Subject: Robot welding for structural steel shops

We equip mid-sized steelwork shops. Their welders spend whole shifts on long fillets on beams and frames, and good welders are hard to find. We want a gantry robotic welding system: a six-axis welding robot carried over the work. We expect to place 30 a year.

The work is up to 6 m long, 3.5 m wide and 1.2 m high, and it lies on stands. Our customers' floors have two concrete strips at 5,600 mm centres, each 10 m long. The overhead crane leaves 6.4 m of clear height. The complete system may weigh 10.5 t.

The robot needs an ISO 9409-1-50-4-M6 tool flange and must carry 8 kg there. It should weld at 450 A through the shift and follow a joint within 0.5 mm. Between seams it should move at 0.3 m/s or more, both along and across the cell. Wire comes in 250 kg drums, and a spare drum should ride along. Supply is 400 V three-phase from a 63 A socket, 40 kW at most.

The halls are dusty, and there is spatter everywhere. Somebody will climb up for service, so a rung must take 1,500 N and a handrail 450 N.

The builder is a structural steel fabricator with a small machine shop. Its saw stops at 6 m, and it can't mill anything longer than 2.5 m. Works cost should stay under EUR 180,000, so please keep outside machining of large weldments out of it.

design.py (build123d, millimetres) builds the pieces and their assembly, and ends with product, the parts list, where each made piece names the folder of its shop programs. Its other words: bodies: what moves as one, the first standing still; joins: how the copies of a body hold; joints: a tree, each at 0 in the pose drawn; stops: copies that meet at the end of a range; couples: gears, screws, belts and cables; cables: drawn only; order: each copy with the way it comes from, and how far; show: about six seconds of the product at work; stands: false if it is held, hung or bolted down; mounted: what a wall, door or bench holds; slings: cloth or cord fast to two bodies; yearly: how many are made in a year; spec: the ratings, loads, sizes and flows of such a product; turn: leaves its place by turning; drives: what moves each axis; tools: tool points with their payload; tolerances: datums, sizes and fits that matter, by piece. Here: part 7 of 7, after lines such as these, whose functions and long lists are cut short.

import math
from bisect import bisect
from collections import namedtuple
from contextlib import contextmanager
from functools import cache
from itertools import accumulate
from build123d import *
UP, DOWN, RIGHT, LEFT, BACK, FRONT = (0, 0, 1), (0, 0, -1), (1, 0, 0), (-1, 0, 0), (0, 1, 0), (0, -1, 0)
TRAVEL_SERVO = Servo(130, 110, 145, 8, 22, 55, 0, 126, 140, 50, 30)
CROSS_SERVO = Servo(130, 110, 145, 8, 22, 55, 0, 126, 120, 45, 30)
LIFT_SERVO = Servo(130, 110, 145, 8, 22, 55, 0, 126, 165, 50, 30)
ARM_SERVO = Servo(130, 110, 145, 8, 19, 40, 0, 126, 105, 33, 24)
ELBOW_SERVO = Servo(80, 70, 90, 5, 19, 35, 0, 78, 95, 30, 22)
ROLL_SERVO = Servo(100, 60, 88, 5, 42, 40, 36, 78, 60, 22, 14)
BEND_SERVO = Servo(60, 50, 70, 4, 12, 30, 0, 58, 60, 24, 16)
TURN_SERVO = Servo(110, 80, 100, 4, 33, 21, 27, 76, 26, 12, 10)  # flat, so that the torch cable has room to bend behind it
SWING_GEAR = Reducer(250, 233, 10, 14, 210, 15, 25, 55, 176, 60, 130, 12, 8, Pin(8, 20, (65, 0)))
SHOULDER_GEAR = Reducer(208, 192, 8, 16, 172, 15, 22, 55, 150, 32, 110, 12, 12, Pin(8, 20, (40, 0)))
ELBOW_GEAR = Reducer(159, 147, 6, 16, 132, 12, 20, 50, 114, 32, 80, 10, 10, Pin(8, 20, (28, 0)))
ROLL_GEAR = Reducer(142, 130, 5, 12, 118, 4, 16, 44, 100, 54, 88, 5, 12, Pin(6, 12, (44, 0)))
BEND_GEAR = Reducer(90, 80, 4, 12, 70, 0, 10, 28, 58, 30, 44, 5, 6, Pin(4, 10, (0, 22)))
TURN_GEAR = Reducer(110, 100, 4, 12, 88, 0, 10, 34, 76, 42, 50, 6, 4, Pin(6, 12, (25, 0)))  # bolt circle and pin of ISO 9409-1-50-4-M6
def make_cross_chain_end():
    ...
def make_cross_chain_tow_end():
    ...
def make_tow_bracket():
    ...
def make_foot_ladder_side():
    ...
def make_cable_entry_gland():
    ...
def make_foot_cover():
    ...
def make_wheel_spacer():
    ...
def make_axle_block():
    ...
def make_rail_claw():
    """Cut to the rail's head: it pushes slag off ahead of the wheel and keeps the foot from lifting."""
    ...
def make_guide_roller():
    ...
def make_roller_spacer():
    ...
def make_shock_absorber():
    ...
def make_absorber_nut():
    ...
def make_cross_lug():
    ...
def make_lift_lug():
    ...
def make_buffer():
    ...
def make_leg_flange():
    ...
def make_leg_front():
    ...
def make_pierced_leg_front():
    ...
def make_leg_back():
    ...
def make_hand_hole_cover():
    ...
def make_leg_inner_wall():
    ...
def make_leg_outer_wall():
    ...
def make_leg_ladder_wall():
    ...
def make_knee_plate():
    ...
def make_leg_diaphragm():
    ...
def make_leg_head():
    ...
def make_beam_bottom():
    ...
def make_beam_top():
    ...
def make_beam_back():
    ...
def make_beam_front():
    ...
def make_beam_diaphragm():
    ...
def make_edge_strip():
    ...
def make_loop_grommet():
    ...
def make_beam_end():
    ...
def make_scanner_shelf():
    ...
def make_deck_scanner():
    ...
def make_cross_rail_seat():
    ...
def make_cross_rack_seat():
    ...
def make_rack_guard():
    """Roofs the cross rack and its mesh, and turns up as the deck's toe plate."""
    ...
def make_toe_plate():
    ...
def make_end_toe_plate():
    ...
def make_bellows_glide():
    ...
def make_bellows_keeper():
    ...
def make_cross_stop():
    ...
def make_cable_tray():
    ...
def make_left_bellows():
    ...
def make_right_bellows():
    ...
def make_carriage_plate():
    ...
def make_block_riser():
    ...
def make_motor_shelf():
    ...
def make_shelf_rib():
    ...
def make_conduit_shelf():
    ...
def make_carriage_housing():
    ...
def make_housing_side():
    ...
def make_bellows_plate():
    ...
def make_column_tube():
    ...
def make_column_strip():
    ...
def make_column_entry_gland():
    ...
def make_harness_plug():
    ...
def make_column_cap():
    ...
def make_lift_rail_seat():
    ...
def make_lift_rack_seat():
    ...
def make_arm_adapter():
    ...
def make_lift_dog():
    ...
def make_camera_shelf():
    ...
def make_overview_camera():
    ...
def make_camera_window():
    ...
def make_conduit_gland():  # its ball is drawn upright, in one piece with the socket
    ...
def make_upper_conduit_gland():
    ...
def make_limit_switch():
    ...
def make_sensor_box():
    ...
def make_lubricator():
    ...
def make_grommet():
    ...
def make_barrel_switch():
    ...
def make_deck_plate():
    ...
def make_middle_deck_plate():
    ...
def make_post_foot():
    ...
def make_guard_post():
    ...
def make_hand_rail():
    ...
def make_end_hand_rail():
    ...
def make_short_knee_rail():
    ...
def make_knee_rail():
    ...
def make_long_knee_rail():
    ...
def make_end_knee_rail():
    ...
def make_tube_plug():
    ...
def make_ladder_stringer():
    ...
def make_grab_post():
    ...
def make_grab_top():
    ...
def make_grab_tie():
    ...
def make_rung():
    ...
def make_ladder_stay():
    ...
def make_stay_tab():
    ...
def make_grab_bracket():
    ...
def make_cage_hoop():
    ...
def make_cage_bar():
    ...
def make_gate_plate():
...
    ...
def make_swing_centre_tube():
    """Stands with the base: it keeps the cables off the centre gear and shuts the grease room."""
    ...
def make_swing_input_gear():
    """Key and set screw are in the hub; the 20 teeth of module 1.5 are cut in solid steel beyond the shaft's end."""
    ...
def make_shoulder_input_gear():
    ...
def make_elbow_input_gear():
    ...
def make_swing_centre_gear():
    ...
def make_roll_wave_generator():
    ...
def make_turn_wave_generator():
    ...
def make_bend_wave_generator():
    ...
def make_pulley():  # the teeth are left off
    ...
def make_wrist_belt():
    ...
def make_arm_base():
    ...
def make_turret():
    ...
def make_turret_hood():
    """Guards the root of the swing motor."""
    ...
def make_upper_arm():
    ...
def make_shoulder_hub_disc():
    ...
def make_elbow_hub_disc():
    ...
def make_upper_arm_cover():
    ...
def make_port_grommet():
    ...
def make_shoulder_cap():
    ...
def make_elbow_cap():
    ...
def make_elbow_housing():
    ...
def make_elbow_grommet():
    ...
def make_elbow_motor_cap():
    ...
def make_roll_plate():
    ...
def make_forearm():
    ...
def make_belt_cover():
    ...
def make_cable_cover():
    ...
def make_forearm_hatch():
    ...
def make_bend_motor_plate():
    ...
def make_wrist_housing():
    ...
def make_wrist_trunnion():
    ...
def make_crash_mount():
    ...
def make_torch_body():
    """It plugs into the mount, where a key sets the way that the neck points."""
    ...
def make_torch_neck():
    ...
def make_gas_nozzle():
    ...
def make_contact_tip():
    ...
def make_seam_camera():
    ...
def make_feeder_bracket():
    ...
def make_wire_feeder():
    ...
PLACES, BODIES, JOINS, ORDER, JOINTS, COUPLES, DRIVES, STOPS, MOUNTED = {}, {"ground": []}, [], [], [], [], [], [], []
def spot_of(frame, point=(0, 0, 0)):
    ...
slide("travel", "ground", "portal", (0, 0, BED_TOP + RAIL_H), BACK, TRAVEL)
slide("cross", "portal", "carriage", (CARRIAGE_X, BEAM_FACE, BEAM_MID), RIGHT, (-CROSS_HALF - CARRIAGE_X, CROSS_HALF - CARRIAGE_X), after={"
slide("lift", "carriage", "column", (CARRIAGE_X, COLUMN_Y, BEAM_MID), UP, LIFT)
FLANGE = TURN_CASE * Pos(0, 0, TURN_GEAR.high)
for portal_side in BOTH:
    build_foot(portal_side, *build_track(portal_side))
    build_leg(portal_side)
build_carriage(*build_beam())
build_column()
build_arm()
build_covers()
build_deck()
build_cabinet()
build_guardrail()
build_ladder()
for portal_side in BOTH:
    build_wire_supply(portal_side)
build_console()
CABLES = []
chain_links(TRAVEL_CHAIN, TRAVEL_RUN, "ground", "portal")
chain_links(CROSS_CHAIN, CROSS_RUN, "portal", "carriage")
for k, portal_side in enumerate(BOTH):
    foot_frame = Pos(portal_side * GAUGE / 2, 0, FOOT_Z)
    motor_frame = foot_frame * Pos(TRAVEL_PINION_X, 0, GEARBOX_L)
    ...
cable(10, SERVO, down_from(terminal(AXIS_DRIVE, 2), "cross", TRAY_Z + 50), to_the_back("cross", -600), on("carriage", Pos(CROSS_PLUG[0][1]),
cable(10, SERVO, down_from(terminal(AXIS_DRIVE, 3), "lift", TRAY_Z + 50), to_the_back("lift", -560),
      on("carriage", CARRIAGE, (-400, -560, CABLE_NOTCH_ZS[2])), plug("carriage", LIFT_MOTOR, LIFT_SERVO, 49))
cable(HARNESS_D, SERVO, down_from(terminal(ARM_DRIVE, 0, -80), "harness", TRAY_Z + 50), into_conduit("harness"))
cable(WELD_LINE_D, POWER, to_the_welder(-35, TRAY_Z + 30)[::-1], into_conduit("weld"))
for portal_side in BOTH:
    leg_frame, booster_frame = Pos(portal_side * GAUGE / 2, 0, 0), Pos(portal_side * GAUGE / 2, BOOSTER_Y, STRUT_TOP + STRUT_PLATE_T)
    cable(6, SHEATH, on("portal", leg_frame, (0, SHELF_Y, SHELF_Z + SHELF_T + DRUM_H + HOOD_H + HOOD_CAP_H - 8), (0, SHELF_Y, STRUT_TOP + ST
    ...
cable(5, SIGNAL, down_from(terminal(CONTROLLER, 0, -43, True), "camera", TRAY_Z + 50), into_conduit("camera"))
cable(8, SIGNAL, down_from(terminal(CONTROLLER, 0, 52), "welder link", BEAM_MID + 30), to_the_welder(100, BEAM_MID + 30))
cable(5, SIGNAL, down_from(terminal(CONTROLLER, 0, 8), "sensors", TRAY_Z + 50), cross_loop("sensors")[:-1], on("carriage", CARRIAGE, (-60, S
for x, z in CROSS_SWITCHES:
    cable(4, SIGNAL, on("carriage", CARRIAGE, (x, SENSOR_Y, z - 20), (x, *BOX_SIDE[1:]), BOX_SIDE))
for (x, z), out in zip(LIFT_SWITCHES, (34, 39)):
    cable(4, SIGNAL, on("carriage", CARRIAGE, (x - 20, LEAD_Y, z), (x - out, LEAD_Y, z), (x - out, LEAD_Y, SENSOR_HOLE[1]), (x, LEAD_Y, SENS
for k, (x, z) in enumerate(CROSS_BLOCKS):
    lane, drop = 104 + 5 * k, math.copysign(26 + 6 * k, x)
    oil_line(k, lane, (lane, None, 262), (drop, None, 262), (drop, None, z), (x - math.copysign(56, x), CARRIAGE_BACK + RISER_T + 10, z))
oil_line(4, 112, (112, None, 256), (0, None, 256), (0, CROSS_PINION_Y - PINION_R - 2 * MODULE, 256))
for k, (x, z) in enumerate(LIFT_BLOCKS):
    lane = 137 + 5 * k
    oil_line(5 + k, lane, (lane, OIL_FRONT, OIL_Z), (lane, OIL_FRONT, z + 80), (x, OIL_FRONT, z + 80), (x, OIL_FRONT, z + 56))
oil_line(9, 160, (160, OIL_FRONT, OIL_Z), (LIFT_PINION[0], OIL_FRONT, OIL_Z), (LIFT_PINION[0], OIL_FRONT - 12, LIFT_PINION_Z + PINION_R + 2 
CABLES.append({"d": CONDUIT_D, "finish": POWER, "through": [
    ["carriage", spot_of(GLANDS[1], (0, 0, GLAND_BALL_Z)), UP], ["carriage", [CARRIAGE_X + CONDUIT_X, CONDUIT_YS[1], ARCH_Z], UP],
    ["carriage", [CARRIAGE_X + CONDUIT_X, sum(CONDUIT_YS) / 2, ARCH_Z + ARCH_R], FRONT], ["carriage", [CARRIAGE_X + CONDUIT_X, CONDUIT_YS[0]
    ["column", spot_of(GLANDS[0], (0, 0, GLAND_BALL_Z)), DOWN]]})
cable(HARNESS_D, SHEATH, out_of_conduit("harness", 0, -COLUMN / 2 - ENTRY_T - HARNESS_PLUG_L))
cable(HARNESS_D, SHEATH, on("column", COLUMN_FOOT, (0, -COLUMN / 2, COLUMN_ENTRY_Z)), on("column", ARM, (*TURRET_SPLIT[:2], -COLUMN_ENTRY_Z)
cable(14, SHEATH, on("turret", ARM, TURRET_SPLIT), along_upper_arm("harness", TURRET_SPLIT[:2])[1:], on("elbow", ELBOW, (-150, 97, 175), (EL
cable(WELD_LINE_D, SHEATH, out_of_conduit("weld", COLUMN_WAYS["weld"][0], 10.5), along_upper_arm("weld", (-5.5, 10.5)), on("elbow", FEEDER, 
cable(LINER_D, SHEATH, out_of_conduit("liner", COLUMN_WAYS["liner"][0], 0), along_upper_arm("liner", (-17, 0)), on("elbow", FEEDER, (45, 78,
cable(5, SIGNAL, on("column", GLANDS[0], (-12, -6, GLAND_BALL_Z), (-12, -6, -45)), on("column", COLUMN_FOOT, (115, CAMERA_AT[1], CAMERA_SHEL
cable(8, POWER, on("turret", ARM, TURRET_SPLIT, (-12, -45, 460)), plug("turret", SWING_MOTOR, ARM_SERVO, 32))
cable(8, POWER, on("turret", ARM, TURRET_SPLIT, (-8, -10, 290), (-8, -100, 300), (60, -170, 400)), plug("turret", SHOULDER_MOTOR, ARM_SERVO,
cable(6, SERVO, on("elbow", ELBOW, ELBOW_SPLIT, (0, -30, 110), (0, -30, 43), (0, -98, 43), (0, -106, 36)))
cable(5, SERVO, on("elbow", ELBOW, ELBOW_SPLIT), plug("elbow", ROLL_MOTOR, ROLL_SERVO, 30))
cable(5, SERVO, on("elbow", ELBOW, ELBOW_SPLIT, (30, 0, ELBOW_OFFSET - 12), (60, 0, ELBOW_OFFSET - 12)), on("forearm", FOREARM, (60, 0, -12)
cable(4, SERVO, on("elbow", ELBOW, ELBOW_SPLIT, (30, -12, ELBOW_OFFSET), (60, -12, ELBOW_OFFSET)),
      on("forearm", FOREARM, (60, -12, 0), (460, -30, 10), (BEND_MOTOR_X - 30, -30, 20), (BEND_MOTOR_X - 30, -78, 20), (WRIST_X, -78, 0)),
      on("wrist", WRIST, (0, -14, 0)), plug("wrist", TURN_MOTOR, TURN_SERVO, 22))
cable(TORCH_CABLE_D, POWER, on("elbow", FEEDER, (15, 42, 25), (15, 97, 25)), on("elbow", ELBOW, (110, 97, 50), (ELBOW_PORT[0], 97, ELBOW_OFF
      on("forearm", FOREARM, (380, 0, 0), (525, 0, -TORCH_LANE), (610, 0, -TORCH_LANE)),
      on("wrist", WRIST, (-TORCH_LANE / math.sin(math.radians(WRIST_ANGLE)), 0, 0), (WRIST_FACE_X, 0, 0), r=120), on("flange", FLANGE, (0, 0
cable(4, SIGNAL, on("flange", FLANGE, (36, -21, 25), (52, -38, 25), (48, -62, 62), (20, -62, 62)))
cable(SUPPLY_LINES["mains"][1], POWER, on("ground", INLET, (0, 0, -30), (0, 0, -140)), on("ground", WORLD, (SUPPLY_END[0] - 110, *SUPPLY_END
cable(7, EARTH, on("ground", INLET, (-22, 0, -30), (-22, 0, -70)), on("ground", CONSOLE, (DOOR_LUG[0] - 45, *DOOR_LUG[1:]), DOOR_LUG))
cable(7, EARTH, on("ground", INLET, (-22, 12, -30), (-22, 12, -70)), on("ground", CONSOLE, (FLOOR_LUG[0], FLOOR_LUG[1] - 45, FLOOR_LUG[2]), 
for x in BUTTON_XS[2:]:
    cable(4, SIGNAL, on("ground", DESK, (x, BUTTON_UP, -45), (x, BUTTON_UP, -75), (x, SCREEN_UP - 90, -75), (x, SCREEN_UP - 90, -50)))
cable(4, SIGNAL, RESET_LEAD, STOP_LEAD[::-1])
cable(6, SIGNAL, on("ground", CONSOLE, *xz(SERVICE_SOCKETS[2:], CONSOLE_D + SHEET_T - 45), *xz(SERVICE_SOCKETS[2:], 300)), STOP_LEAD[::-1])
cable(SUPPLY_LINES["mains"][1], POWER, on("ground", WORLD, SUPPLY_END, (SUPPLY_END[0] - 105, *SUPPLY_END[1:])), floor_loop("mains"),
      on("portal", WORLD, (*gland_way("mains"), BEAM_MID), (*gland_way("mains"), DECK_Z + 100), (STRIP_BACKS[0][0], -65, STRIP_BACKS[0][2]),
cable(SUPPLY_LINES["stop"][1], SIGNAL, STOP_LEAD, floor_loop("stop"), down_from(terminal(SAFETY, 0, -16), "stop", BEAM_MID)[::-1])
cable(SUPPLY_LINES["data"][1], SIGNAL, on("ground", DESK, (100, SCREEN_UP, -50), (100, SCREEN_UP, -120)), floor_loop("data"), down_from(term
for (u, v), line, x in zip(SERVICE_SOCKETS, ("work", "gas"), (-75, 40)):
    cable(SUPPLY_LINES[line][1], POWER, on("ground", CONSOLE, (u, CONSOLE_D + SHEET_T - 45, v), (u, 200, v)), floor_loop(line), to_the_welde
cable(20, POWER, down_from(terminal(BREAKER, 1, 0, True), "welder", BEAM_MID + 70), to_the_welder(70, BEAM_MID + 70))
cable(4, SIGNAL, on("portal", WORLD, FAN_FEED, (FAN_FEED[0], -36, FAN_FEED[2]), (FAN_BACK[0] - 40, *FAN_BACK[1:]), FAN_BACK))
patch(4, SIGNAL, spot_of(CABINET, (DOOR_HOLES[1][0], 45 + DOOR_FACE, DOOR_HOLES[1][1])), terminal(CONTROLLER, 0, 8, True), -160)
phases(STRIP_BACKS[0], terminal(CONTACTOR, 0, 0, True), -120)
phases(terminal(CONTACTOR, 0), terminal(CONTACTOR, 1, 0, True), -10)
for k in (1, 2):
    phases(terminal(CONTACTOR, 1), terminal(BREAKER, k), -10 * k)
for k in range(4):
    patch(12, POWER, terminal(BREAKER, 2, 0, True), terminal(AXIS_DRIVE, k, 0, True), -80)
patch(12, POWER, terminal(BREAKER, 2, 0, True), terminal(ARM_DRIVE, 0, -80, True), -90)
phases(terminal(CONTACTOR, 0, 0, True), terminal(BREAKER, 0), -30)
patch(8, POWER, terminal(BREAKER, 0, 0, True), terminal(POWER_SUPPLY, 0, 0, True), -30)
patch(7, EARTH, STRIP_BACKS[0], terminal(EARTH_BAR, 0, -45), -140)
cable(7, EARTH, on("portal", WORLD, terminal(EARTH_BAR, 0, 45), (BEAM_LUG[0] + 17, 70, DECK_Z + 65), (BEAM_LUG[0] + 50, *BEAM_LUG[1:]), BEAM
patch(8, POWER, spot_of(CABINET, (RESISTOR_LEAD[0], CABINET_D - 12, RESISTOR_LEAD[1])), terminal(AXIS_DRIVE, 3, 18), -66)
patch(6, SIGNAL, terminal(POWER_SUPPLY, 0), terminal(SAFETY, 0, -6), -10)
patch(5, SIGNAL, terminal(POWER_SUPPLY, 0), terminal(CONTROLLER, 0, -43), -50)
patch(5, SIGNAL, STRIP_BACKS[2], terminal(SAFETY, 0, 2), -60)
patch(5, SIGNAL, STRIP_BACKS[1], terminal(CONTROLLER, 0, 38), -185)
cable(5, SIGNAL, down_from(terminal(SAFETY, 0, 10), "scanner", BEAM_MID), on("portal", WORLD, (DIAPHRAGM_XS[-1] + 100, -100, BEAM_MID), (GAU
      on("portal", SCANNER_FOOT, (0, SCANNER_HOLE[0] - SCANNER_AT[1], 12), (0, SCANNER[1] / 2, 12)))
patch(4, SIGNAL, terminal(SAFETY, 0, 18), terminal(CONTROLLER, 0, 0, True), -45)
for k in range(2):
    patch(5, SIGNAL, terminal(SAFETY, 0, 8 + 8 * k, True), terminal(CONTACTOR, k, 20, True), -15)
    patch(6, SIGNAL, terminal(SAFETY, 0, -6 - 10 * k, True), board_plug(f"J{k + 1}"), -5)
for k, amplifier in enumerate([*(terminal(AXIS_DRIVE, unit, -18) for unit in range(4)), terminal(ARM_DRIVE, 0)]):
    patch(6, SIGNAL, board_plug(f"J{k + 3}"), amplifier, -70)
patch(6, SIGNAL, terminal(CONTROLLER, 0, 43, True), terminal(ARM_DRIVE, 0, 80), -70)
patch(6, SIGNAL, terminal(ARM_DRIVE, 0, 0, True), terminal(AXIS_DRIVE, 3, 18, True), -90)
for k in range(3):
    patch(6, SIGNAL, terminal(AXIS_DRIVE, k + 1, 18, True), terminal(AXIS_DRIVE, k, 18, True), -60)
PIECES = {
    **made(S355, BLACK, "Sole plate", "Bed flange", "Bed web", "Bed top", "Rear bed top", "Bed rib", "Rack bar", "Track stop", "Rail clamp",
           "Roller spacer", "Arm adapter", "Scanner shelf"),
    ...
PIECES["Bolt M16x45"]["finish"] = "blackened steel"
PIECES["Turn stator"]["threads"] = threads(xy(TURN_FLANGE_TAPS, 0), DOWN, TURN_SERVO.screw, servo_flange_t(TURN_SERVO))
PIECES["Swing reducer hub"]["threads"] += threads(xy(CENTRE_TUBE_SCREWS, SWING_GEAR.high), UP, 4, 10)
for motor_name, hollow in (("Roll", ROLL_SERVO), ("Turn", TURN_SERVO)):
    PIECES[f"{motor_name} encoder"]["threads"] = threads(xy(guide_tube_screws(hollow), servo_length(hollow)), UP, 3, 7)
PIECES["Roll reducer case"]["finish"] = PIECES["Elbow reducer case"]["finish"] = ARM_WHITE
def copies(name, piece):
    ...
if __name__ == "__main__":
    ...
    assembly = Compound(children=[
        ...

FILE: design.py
        *copies("Wheel spacer", make_wheel_spacer()),  # Wheel spacer
        *copies("Axle block", make_axle_block()),  # Axle block
        *copies("Gearbox case", make_gearbox_case()),  # Gearbox case
        *copies("Gearbox output", make_gearbox_output()),  # Gearbox output
        *copies("Travel pinion", make_pinion()),  # Travel pinion
        *copies("Travel stator", servo_stator(TRAVEL_SERVO)),  # Travel stator
        *copies("Travel rotor", servo_rotor(TRAVEL_SERVO)),  # Travel rotor
        *copies("Travel brake", servo_brake(TRAVEL_SERVO)),  # Travel brake
        *copies("Travel encoder", servo_encoder(TRAVEL_SERVO)),  # Travel encoder
        *copies("Gearbox sun", make_gearbox_sun()),  # Gearbox sun
        *copies("Shock absorber", make_shock_absorber()),  # Shock absorber
        *copies("Absorber nut", make_absorber_nut()),  # Absorber nut
        *copies("Barrel switch", make_barrel_switch()),  # Barrel switch
        *copies("Cable entry gland", make_cable_entry_gland()),  # Cable entry gland
        *copies("Roller spacer", make_roller_spacer()),  # Roller spacer
        *copies("Guide roller", make_guide_roller()),  # Guide roller
        *copies("Roller nut", make_roller_nut()),  # Roller nut
        *copies("Rail claw", make_rail_claw()),  # Rail claw
        *copies("Leg outer wall", make_leg_outer_wall()),  # Leg outer wall
        *copies("Leg diaphragm", make_leg_diaphragm()),  # Leg diaphragm
        *copies("Pierced leg front", make_pierced_leg_front()),  # Pierced leg front
        *copies("Leg back", make_leg_back()),  # Leg back
        *copies("Leg inner wall", make_leg_inner_wall()),  # Leg inner wall
        *copies("Knee plate", make_knee_plate()),  # Knee plate
        *copies("Leg flange", make_leg_flange()),  # Leg flange
        *copies("Leg head", make_leg_head()),  # Leg head
        *copies("Foot cover", make_foot_cover()),  # Foot cover
        *copies("Hand hole cover", make_hand_hole_cover()),  # Hand hole cover
        *copies("Foot ladder side", make_foot_ladder_side()),  # Foot ladder side
        *copies("Leg ladder wall", make_leg_ladder_wall()),  # Leg ladder wall
        *copies("Leg front", make_leg_front()),  # Leg front
        *copies("Beam bottom", make_beam_bottom()),  # Beam bottom
        *copies("Beam diaphragm", make_beam_diaphragm()),  # Beam diaphragm
        *copies("Beam front", make_beam_front()),  # Beam front
        *copies("Beam back", make_beam_back()),  # Beam back
        *copies("Beam top", make_beam_top()),  # Beam top
        *copies("Beam end", make_beam_end()),  # Beam end
        *copies("Scanner shelf", make_scanner_shelf()),  # Scanner shelf
        *copies("Cross stop", make_cross_stop()),  # Cross stop
        *copies("Cable tray", make_cable_tray()),  # Cable tray
        *copies("Toe plate", make_toe_plate()),  # Toe plate
        *copies("End toe plate", make_end_toe_plate()),  # End toe plate
        *copies("Bellows glide", make_bellows_glide()),  # Bellows glide
        *copies("Bellows keeper", make_bellows_keeper()),  # Bellows keeper
        *copies("Loop grommet", make_loop_grommet()),  # Loop grommet
        *copies("Edge strip", make_edge_strip()),  # Edge strip
        *copies("Grommet", make_grommet()),  # Grommet
        *copies("Cross rail seat", make_cross_rail_seat()),  # Cross rail seat
        *copies("Cross rail", make_cross_rail()),  # Cross rail
        *copies("Cross block", make_cross_block()),  # Cross block
        *copies("Cross rack seat", make_cross_rack_seat()),  # Cross rack seat
        *copies("Cross rack", make_cross_rack()),  # Cross rack
        *copies("Cross chain end", make_cross_chain_end()),  # Cross chain end
        *copies("Deck scanner", make_deck_scanner()),  # Deck scanner
        *copies("Carriage plate", make_carriage_plate()),  # Carriage plate
        *copies("Block riser", make_block_riser()),  # Block riser
        *copies("Motor shelf", make_motor_shelf()),  # Motor shelf
        *copies("Shelf rib", make_shelf_rib()),  # Shelf rib
        *copies("Conduit shelf", make_conduit_shelf()),  # Conduit shelf
        *copies("Tow bracket", make_tow_bracket()),  # Tow bracket
        *copies("Cross lug", make_cross_lug()),  # Cross lug
        *copies("Lift lug", make_lift_lug()),  # Lift lug
        *copies("Lift block", make_lift_block()),  # Lift block
        *copies("Cross pinion", make_pinion()),  # Cross pinion
        *copies("Cross stator", servo_stator(CROSS_SERVO)),  # Cross stator
        *copies("Cross rotor", servo_rotor(CROSS_SERVO)),  # Cross rotor
        *copies("Cross brake", servo_brake(CROSS_SERVO)),  # Cross brake
        *copies("Cross encoder", servo_encoder(CROSS_SERVO)),  # Cross encoder
        *copies("Sensor box", make_sensor_box()),  # Sensor box
        *copies("Limit switch", make_limit_switch()),  # Limit switch
        *copies("Buffer", make_buffer()),  # Buffer
        *copies("Cross chain tow end", make_cross_chain_tow_end()),  # Cross chain tow end
        *copies("Lift gearbox case", make_lift_gearbox_case()),  # Lift gearbox case
        *copies("Lift gearbox output", make_lift_gearbox_output()),  # Lift gearbox output
        *copies("Lift pinion", make_pinion()),  # Lift pinion
        *copies("Lift stator", servo_stator(LIFT_SERVO)),  # Lift stator
        *copies("Lift rotor", servo_rotor(LIFT_SERVO)),  # Lift rotor
        *copies("Lift brake", servo_brake(LIFT_SERVO)),  # Lift brake
        *copies("Lift encoder", servo_encoder(LIFT_SERVO)),  # Lift encoder
        *copies("Lift gearbox input", make_lift_gearbox_input()),  # Lift gearbox input
        *copies("Upper conduit gland", make_upper_conduit_gland()),  # Upper conduit gland
        *copies("Lubricator", make_lubricator()),  # Lubricator
        *copies("Column tube", make_column_tube()),  # Column tube
        *copies("Arm adapter", make_arm_adapter()),  # Arm adapter
        *copies("Column cap", make_column_cap()),  # Column cap
        *copies("Camera shelf", make_camera_shelf()),  # Camera shelf
        *copies("Column strip", make_column_strip()),  # Column strip
        *copies("Lift rail seat", make_lift_rail_seat()),  # Lift rail seat
        *copies("Lift rack seat", make_lift_rack_seat()),  # Lift rack seat
        *copies("Lift rail", make_lift_rail()),  # Lift rail
        *copies("Lift rack", make_lift_rack()),  # Lift rack
        *copies("Lift dog", make_lift_dog()),  # Lift dog
        *copies("Column entry gland", make_column_entry_gland()),  # Column entry gland
        *copies("Harness plug", make_harness_plug()),  # Harness plug
        *copies("Overview camera", make_overview_camera()),  # Overview camera
        *copies("Camera window", make_camera_window()),  # Camera window
        *copies("Conduit gland", make_conduit_gland()),  # Conduit gland
        *copies("Turret", make_turret()),  # Turret
        *copies("Grease plug", make_grease_plug()),  # Grease plug
        *copies("Centre shaft seal", make_centre_shaft_seal()),  # Centre shaft seal
        *copies("Swing reducer hub", reducer_hub(SWING_GEAR)),  # Swing reducer hub
        *copies("Swing centre gear", make_swing_centre_gear()),  # Swing centre gear
        *copies("Swing reducer case", reducer_case(SWING_GEAR)),  # Swing reducer case
        *copies("Swing O-ring", o_ring(SWING_GEAR)),  # Swing O-ring
        *copies("Centre tube seal", make_centre_tube_seal()),  # Centre tube seal
        *copies("Centre bearing inner", make_centre_bearing_inner()),  # Centre bearing inner
        *copies("Centre bearing outer", make_centre_bearing_outer()),  # Centre bearing outer
        *copies("Swing centre tube", make_swing_centre_tube()),  # Swing centre tube
        *copies("Arm base", make_arm_base()),  # Arm base
        *copies("Arm stator", servo_stator(ARM_SERVO)),  # Arm stator
        *copies("Arm rotor", servo_rotor(ARM_SERVO)),  # Arm rotor
        *copies("Arm brake", servo_brake(ARM_SERVO)),  # Arm brake
        *copies("Arm encoder", servo_encoder(ARM_SERVO)),  # Arm encoder
        *copies("Arm motor seal", make_arm_motor_seal()),  # Arm motor seal
        *copies("Swing input gear", make_swing_input_gear()),  # Swing input gear
        *copies("Turret hood", make_turret_hood()),  # Turret hood
        *copies("Shoulder reducer hub", reducer_hub(SHOULDER_GEAR)),  # Shoulder reducer hub
        *copies("Shoulder reducer case", reducer_case(SHOULDER_GEAR)),  # Shoulder reducer case
        *copies("Shoulder O-ring", o_ring(SHOULDER_GEAR)),  # Shoulder O-ring
        *copies("Hub seal", make_hub_seal()),  # Hub seal
        *copies("Shoulder input gear", make_shoulder_input_gear()),  # Shoulder input gear
        *copies("Upper arm", make_upper_arm()),  # Upper arm
        *copies("Port grommet", make_port_grommet()),  # Port grommet
        *copies("Upper arm cover", make_upper_arm_cover()),  # Upper arm cover
        *copies("Shoulder hub disc", make_shoulder_hub_disc()),  # Shoulder hub disc
        *copies("Elbow housing", make_elbow_housing()),  # Elbow housing
        *copies("Elbow grommet", make_elbow_grommet()),  # Elbow grommet
        *copies("Elbow reducer hub", reducer_hub(ELBOW_GEAR)),  # Elbow reducer hub
        *copies("Elbow reducer case", reducer_case(ELBOW_GEAR)),  # Elbow reducer case
        *copies("Elbow O-ring", o_ring(ELBOW_GEAR)),  # Elbow O-ring
        *copies("Elbow stator", servo_stator(ELBOW_SERVO)),  # Elbow stator
        *copies("Elbow rotor", servo_rotor(ELBOW_SERVO)),  # Elbow rotor
        *copies("Elbow brake", servo_brake(ELBOW_SERVO)),  # Elbow brake
        *copies("Elbow encoder", servo_encoder(ELBOW_SERVO)),  # Elbow encoder
        *copies("Elbow motor seal", make_elbow_motor_seal()),  # Elbow motor seal
        *copies("Elbow input gear", make_elbow_input_gear()),  # Elbow input gear
        *copies("Elbow motor cap", make_elbow_motor_cap()),  # Elbow motor cap
        *copies("Elbow hub disc", make_elbow_hub_disc()),  # Elbow hub disc
        *copies("Shoulder cap", make_shoulder_cap()),  # Shoulder cap
        *copies("Elbow cap", make_elbow_cap()),  # Elbow cap
        *copies("Forearm", make_forearm()),  # Forearm
        *copies("Wrist housing", make_wrist_housing()),  # Wrist housing
        *copies("Wrist bearing inner", make_wrist_bearing_inner()),  # Wrist bearing inner
        *copies("Wrist bearing outer", make_wrist_bearing_outer()),  # Wrist bearing outer
        *copies("Turn stator", servo_stator(TURN_SERVO)),  # Turn stator
        *copies("Turn rotor", servo_rotor(TURN_SERVO)),  # Turn rotor
        *copies("Turn brake", servo_brake(TURN_SERVO)),  # Turn brake
        *copies("Turn encoder", servo_encoder(TURN_SERVO)),  # Turn encoder
        *copies("Turn wave generator", make_turn_wave_generator()),  # Turn wave generator
        *copies("Turn guide tube", make_turn_guide_tube()),  # Turn guide tube
        *copies("Turn reducer hub", reducer_hub(TURN_GEAR)),  # Turn reducer hub
        *copies("Turn reducer case", reducer_case(TURN_GEAR)),  # Turn reducer case
        *copies("Wrist trunnion", make_wrist_trunnion()),  # Wrist trunnion
        *copies("Bend reducer hub", reducer_hub(BEND_GEAR)),  # Bend reducer hub
        *copies("Bend wave generator", make_bend_wave_generator()),  # Bend wave generator
        *copies("Bend reducer case", reducer_case(BEND_GEAR)),  # Bend reducer case
        *copies("Bend stator", servo_stator(BEND_SERVO)),  # Bend stator
        *copies("Bend rotor", servo_rotor(BEND_SERVO)),  # Bend rotor
        *copies("Bend brake", servo_brake(BEND_SERVO)),  # Bend brake
        *copies("Bend encoder", servo_encoder(BEND_SERVO)),  # Bend encoder
        *copies("Bend motor plate", make_bend_motor_plate()),  # Bend motor plate
        *copies("Pulley", make_pulley()),  # Pulley
        *copies("Wrist belt", make_wrist_belt()),  # Wrist belt
        *copies("Belt cover", make_belt_cover()),  # Belt cover
        *copies("Cable cover", make_cable_cover()),  # Cable cover
        *copies("Roll reducer hub", reducer_hub(ROLL_GEAR)),  # Roll reducer hub
        *copies("Roll reducer case", reducer_case(ROLL_GEAR)),  # Roll reducer case
        *copies("Roll plate", make_roll_plate()),  # Roll plate
        *copies("Roll stator", servo_stator(ROLL_SERVO)),  # Roll stator
        *copies("Roll rotor", servo_rotor(ROLL_SERVO)),  # Roll rotor
        *copies("Roll brake", servo_brake(ROLL_SERVO)),  # Roll brake
        *copies("Roll encoder", servo_encoder(ROLL_SERVO)),  # Roll encoder
        *copies("Roll wave generator", make_roll_wave_generator()),  # Roll wave generator
        *copies("Roll guide tube", make_roll_guide_tube()),  # Roll guide tube
        *copies("Forearm hatch", make_forearm_hatch()),  # Forearm hatch
        *copies("Feeder bracket", make_feeder_bracket()),  # Feeder bracket
        *copies("Wire feeder", make_wire_feeder()),  # Wire feeder
        *copies("Crash mount", make_crash_mount()),  # Crash mount
        *copies("Torch body", make_torch_body()),  # Torch body
        *copies("Torch neck", make_torch_neck()),  # Torch neck
        *copies("Contact tip", make_contact_tip()),  # Contact tip
        *copies("Gas nozzle", make_gas_nozzle()),  # Gas nozzle
        *copies("Seam camera", make_seam_camera()),  # Seam camera
        *copies("Carriage housing", make_carriage_housing()),  # Carriage housing
        *copies("Housing side", make_housing_side()),  # Housing side
        *copies("Bellows plate", make_bellows_plate()),  # Bellows plate
        *copies("Left bellows", make_left_bellows()),  # Left bellows
        *copies("Right bellows", make_right_bellows()),  # Right bellows
        *copies("Middle deck plate", make_middle_deck_plate()),  # Middle deck plate
        *copies("Deck plate", make_deck_plate()),  # Deck plate
        *copies("Rack guard", make_rack_guard()),  # Rack guard
        *copies("Cabinet floor", make_cabinet_floor()),  # Cabinet floor
        *copies("Cabinet shell", make_cabinet_shell()),  # Cabinet shell
        *copies("Panel rail", make_panel_rail()),  # Panel rail
        *copies("Lid bar", make_lid_bar()),  # Lid bar
        *copies("Door frame", make_door_frame()),  # Door frame
        *copies("Switch strip", make_switch_strip()),  # Switch strip
        *copies("Earth lug", make_earth_lug()),  # Earth lug
        *copies("Gland plate", make_gland_plate()),  # Gland plate
        *copies("Braking resistor", make_braking_resistor()),  # Braking resistor
        *copies("Lock nut M4", make_lock_nut_m4()),  # Lock nut M4
        *copies("Back panel", make_back_panel()),  # Back panel
        *copies("Axis amplifier", make_axis_amplifier()),  # Axis amplifier
        *copies("Arm amplifier", make_arm_amplifier()),  # Arm amplifier
        *copies("Contactor", make_contactor()),  # Contactor
        *copies("Power supply", make_power_supply()),  # Power supply
        *copies("Motion controller", make_motion_controller()),  # Motion controller
        *copies("Safety controller", make_safety_controller()),  # Safety controller
        *copies("Earth bar", make_earth_bar()),  # Earth bar
        *copies("Control breaker", make_control_breaker()),  # Control breaker
        *copies("Welder breaker", make_welder_breaker()),  # Welder breaker
        *copies("Drive breaker", make_drive_breaker()),  # Drive breaker
        *copies("Board standoff", make_board_standoff()),  # Board standoff
        *copies("Stop board", make_stop_board()),  # Stop board
        *copies("Outlet filter", make_outlet_filter()),  # Outlet filter
        *copies("Filter fan", make_filter_fan()),  # Filter fan
        *copies("Stop button", make_stop_button()),  # Stop button
        *copies("Panel nut", make_panel_nut()),  # Panel nut
        *copies("Push button", make_push_button()),  # Push button
        *copies("Main switch", make_main_switch()),  # Main switch
        *copies("Main switch block", make_main_switch_block()),  # Main switch block
        *copies("Cabinet door", make_cabinet_door()),  # Cabinet door
        *copies("Door gasket", make_door_gasket()),  # Door gasket
        *copies("Door handle", make_door_handle()),  # Door handle
        *copies("Status display", make_status_display()),  # Status display
        *copies("Door hinge", make_door_hinge()),  # Door hinge
        *copies("Door tongue", make_door_tongue()),  # Door tongue
        *copies("Cabinet roof", make_cabinet_roof()),  # Cabinet roof
        *copies("Water cooler", make_water_cooler()),  # Water cooler
        *copies("Welding source", make_welding_source()),  # Welding source

        *copies("Welder bezel", make_welder_bezel()),  # Welder bezel
        *copies("Welder socket strip", make_welder_socket_strip()),  # Welder socket strip
        *copies("Post foot", make_post_foot()),  # Post foot
        *copies("Guard post", make_guard_post()),  # Guard post
        *copies("Short knee rail", make_short_knee_rail()),  # Short knee rail
        *copies("Long knee rail", make_long_knee_rail()),  # Long knee rail
        *copies("Knee rail", make_knee_rail()),  # Knee rail
        *copies("End knee rail", make_end_knee_rail()),  # End knee rail
        *copies("Hand rail", make_hand_rail()),  # Hand rail
        *copies("End hand rail", make_end_hand_rail()),  # End hand rail
        *copies("Tube plug", make_tube_plug()),  # Tube plug
        *copies("Ladder stringer", make_ladder_stringer()),  # Ladder stringer
        *copies("Rung", make_rung()),  # Rung
        *copies("Grab top", make_grab_top()),  # Grab top
        *copies("Grab post", make_grab_post()),  # Grab post
        *copies("Grab tie", make_grab_tie()),  # Grab tie
        *copies("Grab bracket", make_grab_bracket()),  # Grab bracket
        *copies("Ladder stay", make_ladder_stay()),  # Ladder stay
        *copies("Stay tab", make_stay_tab()),  # Stay tab
        *copies("Cage hoop", make_cage_hoop()),  # Cage hoop
        *copies("Cage bar", make_cage_bar()),  # Cage bar
        *copies("Gate plate", make_gate_plate()),  # Gate plate
        *copies("Ladder gate", make_ladder_gate()),  # Ladder gate
        *copies("Shelf back", make_shelf_back()),  # Shelf back
        *copies("Drum shelf", make_drum_shelf()),  # Drum shelf
        *copies("Shelf gusset", make_shelf_gusset()),  # Shelf gusset
        *copies("Drum tub", make_drum_tub()),  # Drum tub
        *copies("Wire drum", make_wire_drum()),  # Wire drum
        *copies("Drum hood", make_drum_hood()),  # Drum hood
        *copies("Hood cap", make_hood_cap()),  # Hood cap
        *copies("Booster strut", make_booster_strut()),  # Booster strut
        *copies("Strut foot", make_strut_foot()),  # Strut foot
        *copies("Booster plate", make_booster_plate()),  # Booster plate
        *copies("Wire booster", make_wire_booster()),  # Wire booster
        *copies("Booster motor", make_booster_motor()),  # Booster motor
        *copies("Console floor", make_console_floor()),  # Console floor
        *copies("Console side", make_console_side()),  # Console side
        *copies("Console switch side", make_console_switch_side()),  # Console switch side
        *copies("Console apron", make_console_apron()),  # Console apron
        *copies("Console desk", make_console_desk()),  # Console desk
        *copies("Console back", make_console_back()),  # Console back
        *copies("Console foot", make_console_foot()),  # Console foot
        *copies("Foot nut", make_foot_nut()),  # Foot nut
        *copies("Panel computer", make_panel_computer()),  # Panel computer
        *copies("Screen glass", make_screen_glass()),  # Screen glass
        *copies("Supply switch", make_supply_switch()),  # Supply switch
        *copies("Supply switch block", make_supply_switch_block()),  # Supply switch block
        *copies("Console door", make_console_door()),  # Console door
        *copies("Mains inlet", make_mains_inlet()),  # Mains inlet
        *copies("Work socket body", make_work_socket_body()),  # Work socket body
        *copies("Work lead socket", make_work_lead_socket()),  # Work lead socket
        *copies("Work socket nut", make_work_socket_nut()),  # Work socket nut
        *copies("Gas coupling", make_gas_coupling()),  # Gas coupling
        *copies("Guard socket", make_guard_socket()),  # Guard socket
        *copies("Lock nut M6", make_lock_nut_m6()),  # Lock nut M6
        *copies("Bolt M10x16", hex_bolt(10, 16)),  # Bolt M10x16
        *copies("Bolt M10x20", hex_bolt(10, 20)),  # Bolt M10x20
        *copies("Bolt M16x40", hex_bolt(16, 40)),  # Bolt M16x40
        *copies("Bolt M16x45", hex_bolt(16, 45)),  # Bolt M16x45
        *copies("Bolt M20x35", hex_bolt(20, 35)),  # Bolt M20x35
        *copies("Bolt M20x40", hex_bolt(20, 40)),  # Bolt M20x40
        *copies("Button screw M4x8", button_screw(4, 8)),  # Button screw M4x8
        *copies("Button screw M4x12", button_screw(4, 12)),  # Button screw M4x12
        *copies("Button screw M6x8", button_screw(6, 8)),  # Button screw M6x8
        *copies("Button screw M6x12", button_screw(6, 12)),  # Button screw M6x12
        *copies("Button screw M6x16", button_screw(6, 16)),  # Button screw M6x16
        *copies("Dowel 4x10", dowel(4, 10)),  # Dowel 4x10
        *copies("Dowel 6x12", dowel(6, 12)),  # Dowel 6x12
        *copies("Dowel 8x20", dowel(8, 20)),  # Dowel 8x20
        *copies("Dowel 10x30", dowel(10, 30)),  # Dowel 10x30
        *copies("Dowel 16x40", dowel(16, 40)),  # Dowel 16x40
        *copies("Screw M3x6", cap_screw(3, 6)),  # Screw M3x6
        *copies("Screw M3x8", cap_screw(3, 8)),  # Screw M3x8
        *copies("Screw M4x8", cap_screw(4, 8)),  # Screw M4x8
        *copies("Screw M4x12", cap_screw(4, 12)),  # Screw M4x12
        *copies("Screw M4x16", cap_screw(4, 16)),  # Screw M4x16
        *copies("Screw M4x20", cap_screw(4, 20)),  # Screw M4x20
        *copies("Screw M4x25", cap_screw(4, 25)),  # Screw M4x25
        *copies("Screw M5x14", cap_screw(5, 14)),  # Screw M5x14
        *copies("Screw M5x16", cap_screw(5, 16)),  # Screw M5x16
        *copies("Screw M5x25", cap_screw(5, 25)),  # Screw M5x25
        *copies("Screw M5x35", cap_screw(5, 35)),  # Screw M5x35
        *copies("Screw M5x40", cap_screw(5, 40)),  # Screw M5x40
        *copies("Screw M5x50", cap_screw(5, 50)),  # Screw M5x50
        *copies("Screw M6x12", cap_screw(6, 12)),  # Screw M6x12
        *copies("Screw M6x16", cap_screw(6, 16)),  # Screw M6x16
        *copies("Screw M6x20", cap_screw(6, 20)),  # Screw M6x20
        *copies("Screw M6x25", cap_screw(6, 25)),  # Screw M6x25
        *copies("Screw M6x30", cap_screw(6, 30)),  # Screw M6x30
        *copies("Screw M8x16", cap_screw(8, 16)),  # Screw M8x16
        *copies("Screw M8x20", cap_screw(8, 20)),  # Screw M8x20
        *copies("Screw M8x25", cap_screw(8, 25)),  # Screw M8x25
        *copies("Screw M8x30", cap_screw(8, 30)),  # Screw M8x30
        *copies("Screw M8x35", cap_screw(8, 35)),  # Screw M8x35
        *copies("Screw M8x40", cap_screw(8, 40)),  # Screw M8x40
        *copies("Screw M8x45", cap_screw(8, 45)),  # Screw M8x45
        *copies("Screw M8x50", cap_screw(8, 50)),  # Screw M8x50
        *copies("Screw M8x100", cap_screw(8, 100)),  # Screw M8x100
        *copies("Screw M10x20", cap_screw(10, 20)),  # Screw M10x20
        *copies("Screw M10x35", cap_screw(10, 35)),  # Screw M10x35
        *copies("Screw M10x40", cap_screw(10, 40)),  # Screw M10x40
        *copies("Screw M10x70", cap_screw(10, 70)),  # Screw M10x70
        *copies("Screw M10x85", cap_screw(10, 85)),  # Screw M10x85
        *copies("Screw M12x35", cap_screw(12, 35)),  # Screw M12x35
        *copies("Screw M12x40", cap_screw(12, 40)),  # Screw M12x40
        *copies("Screw M16x45", cap_screw(16, 45)),  # Screw M16x45
        *copies("Set screw M4x4", set_screw(4, 4)),  # Set screw M4x4
        *copies("Set screw M4x5", set_screw(4, 5)),  # Set screw M4x5
        *copies("Set screw M5x5", set_screw(5, 5)),  # Set screw M5x5
        *copies("Set screw M8x16", set_screw(8, 16)),  # Set screw M8x16
    ])

product = {
    "name": "Gantry robotic welding system",
    "yearly": 30,
    "pieces": PIECES,
    "bodies": BODIES,
    "joins": JOINS,
    "joints": JOINTS,
    "stops": STOPS,
    "couples": COUPLES,
    "drives": DRIVES,
    "tools": [{"on": "Turn reducer hub-1", "at": spot_of(FLANGE), "payload_kg": 8}],
    "slings": [[f"{side} bellows-1", "portal", "carriage"] for side in ("Left", "Right")],  # pleated fabric, screwed to the beam's end and to the carriage
    # Rails
    #   400 V 3-phase, 63 A, fused at the site's socket: mains inlet on the console, its supply switch (80 A), 5 x 16 mm2 through the travel chain and left leg, cabinet main switch (80 A),
    #     16 mm2 cores through contactors K1 and K2 in series to the breakers, then the welding source (37 A, breaker 40 A, 6 mm2) and the five amplifiers (breaker 25 A, 4 mm2).
    #     The lift's amplifier puts the 1.2 kW of lowering, 6.5 kJ a stroke, into the braking resistor.
    #   Protective earth, 16 mm2: from the inlet to studs on the console's door and floor, and by the mains cable's fifth core to the earth bar,
    #     which feeds the stud on cabinet and beam; the motor cables' earth cores bond carriage, column and arm. Seats of the studs are left bare.
    #   24 V, 20 A: power supply ahead of the contactors (breaker 6 A), with fused outputs for both controllers, scanner, cameras, limit switches, display, fan,
    #     and the panel computer (by cores in its data cable).
    #   24 V brakes, 6 A: from the safety controller's force-guided relay, through the stop board's fuse, to the brake outputs of all five amplifiers.
    #   42 V, 8 A: from the welding source to the feeder and boosters. Welding current, 500 A: out by a water-cooled cable of 35 mm2, back by a work lead of 120 mm2 through the travel chain
    #     from its insulated socket on the console, so that no current crosses a bearing or takes the protective earth.
    #     The cooled cable, gas hose, water return and feeder cores are drawn as one line
    # Motors: one hybrid cable each for power, brake and encoder
    #   left and right travel (2 kW, 18 A peak): axis amplifiers 1 and 2 (25 A), through beam and legs. They are limited to 6 kN a side, which keeps the rear wheels down.
    #   cross (1.5 kW, 14 A) and lift (3 kW, 24 A): axis amplifiers 3 and 4, through the cross chain.
    #   swing and shoulder (18 A), elbow (9 A), roll (4 A), bend and turn (2 A): six-axis amplifier (20 A an axis); the harness runs through the cross chain
    #     and the arched conduit to its plug on the column, then through the first joint's centre tube, and branches on the turret and in the elbow.
    # Inputs of the controller: travel limit switches by cables in both legs; cross and lift limit switches by the carriage's sensor box;
    #   overview camera by its own cable; console buttons through the panel computer; crash sensor and seam camera by cores in the torch cable.
    # Welder link, from the controller to the source: arc, gas, wire speed and voltage out; arc established, water flow and gas pressure back.
    # Safety controller: both stop buttons, the fence's socket and the deck scanner each have two pulsed channels; a stop latches until the console's reset button is pressed and let go.
    #   The axes ramp down (stop category 1); then it drops safe torque off and the brake rail, which the stop board shares out to the five amplifiers,
    #   and K1 and K2, each on its own output with its mirror contact read back.
    "cables": CABLES,
    "order": ORDER,
    # The dowel holes of these flanges are reamed through both pieces, bolted and squared, at the trial assembly.
    "tolerances": {"together": [["Foot flange", "Leg flange"], ["Leg head", "Beam bottom"], ["Arm adapter", "Arm base"]]},
    "show": [
        {"move": {"travel": -1500, "cross": 1700, "lift": -200, "swing": -70, "shoulder": 20, "elbow": -10}, "seconds": 1.8},
        {"move": {"lift": -650, "roll": 30, "bend": -15, "turn": 60}, "seconds": 0.9},
        {"move": {"cross": -900}, "seconds": 2.2, "steady": True},
        {"move": {"travel": 2200, "cross": 300, "lift": 100, "swing": -150, "shoulder": 35, "elbow": -40, "roll": -30, "bend": 10, "turn": -120}, "seconds": 1.8},
        {"move": {"travel": 0, "cross": 0, "lift": 0, "swing": 0, "shoulder": 0, "elbow": 0, "roll": 0, "bend": 0, "turn": 0}, "seconds": 1.3},
    ],
    "stands": False,
    "mounted": MOUNTED,
    "spec": {"grams": 9300000, "volts": 400, "watts": 40000,
             "loads": [{"on": "Rung-5", "newtons": 1500, "way": list(DOWN)}, {"on": "Hand rail-1", "newtons": 450, "way": list(FRONT)}]},  # ISO 14122
}
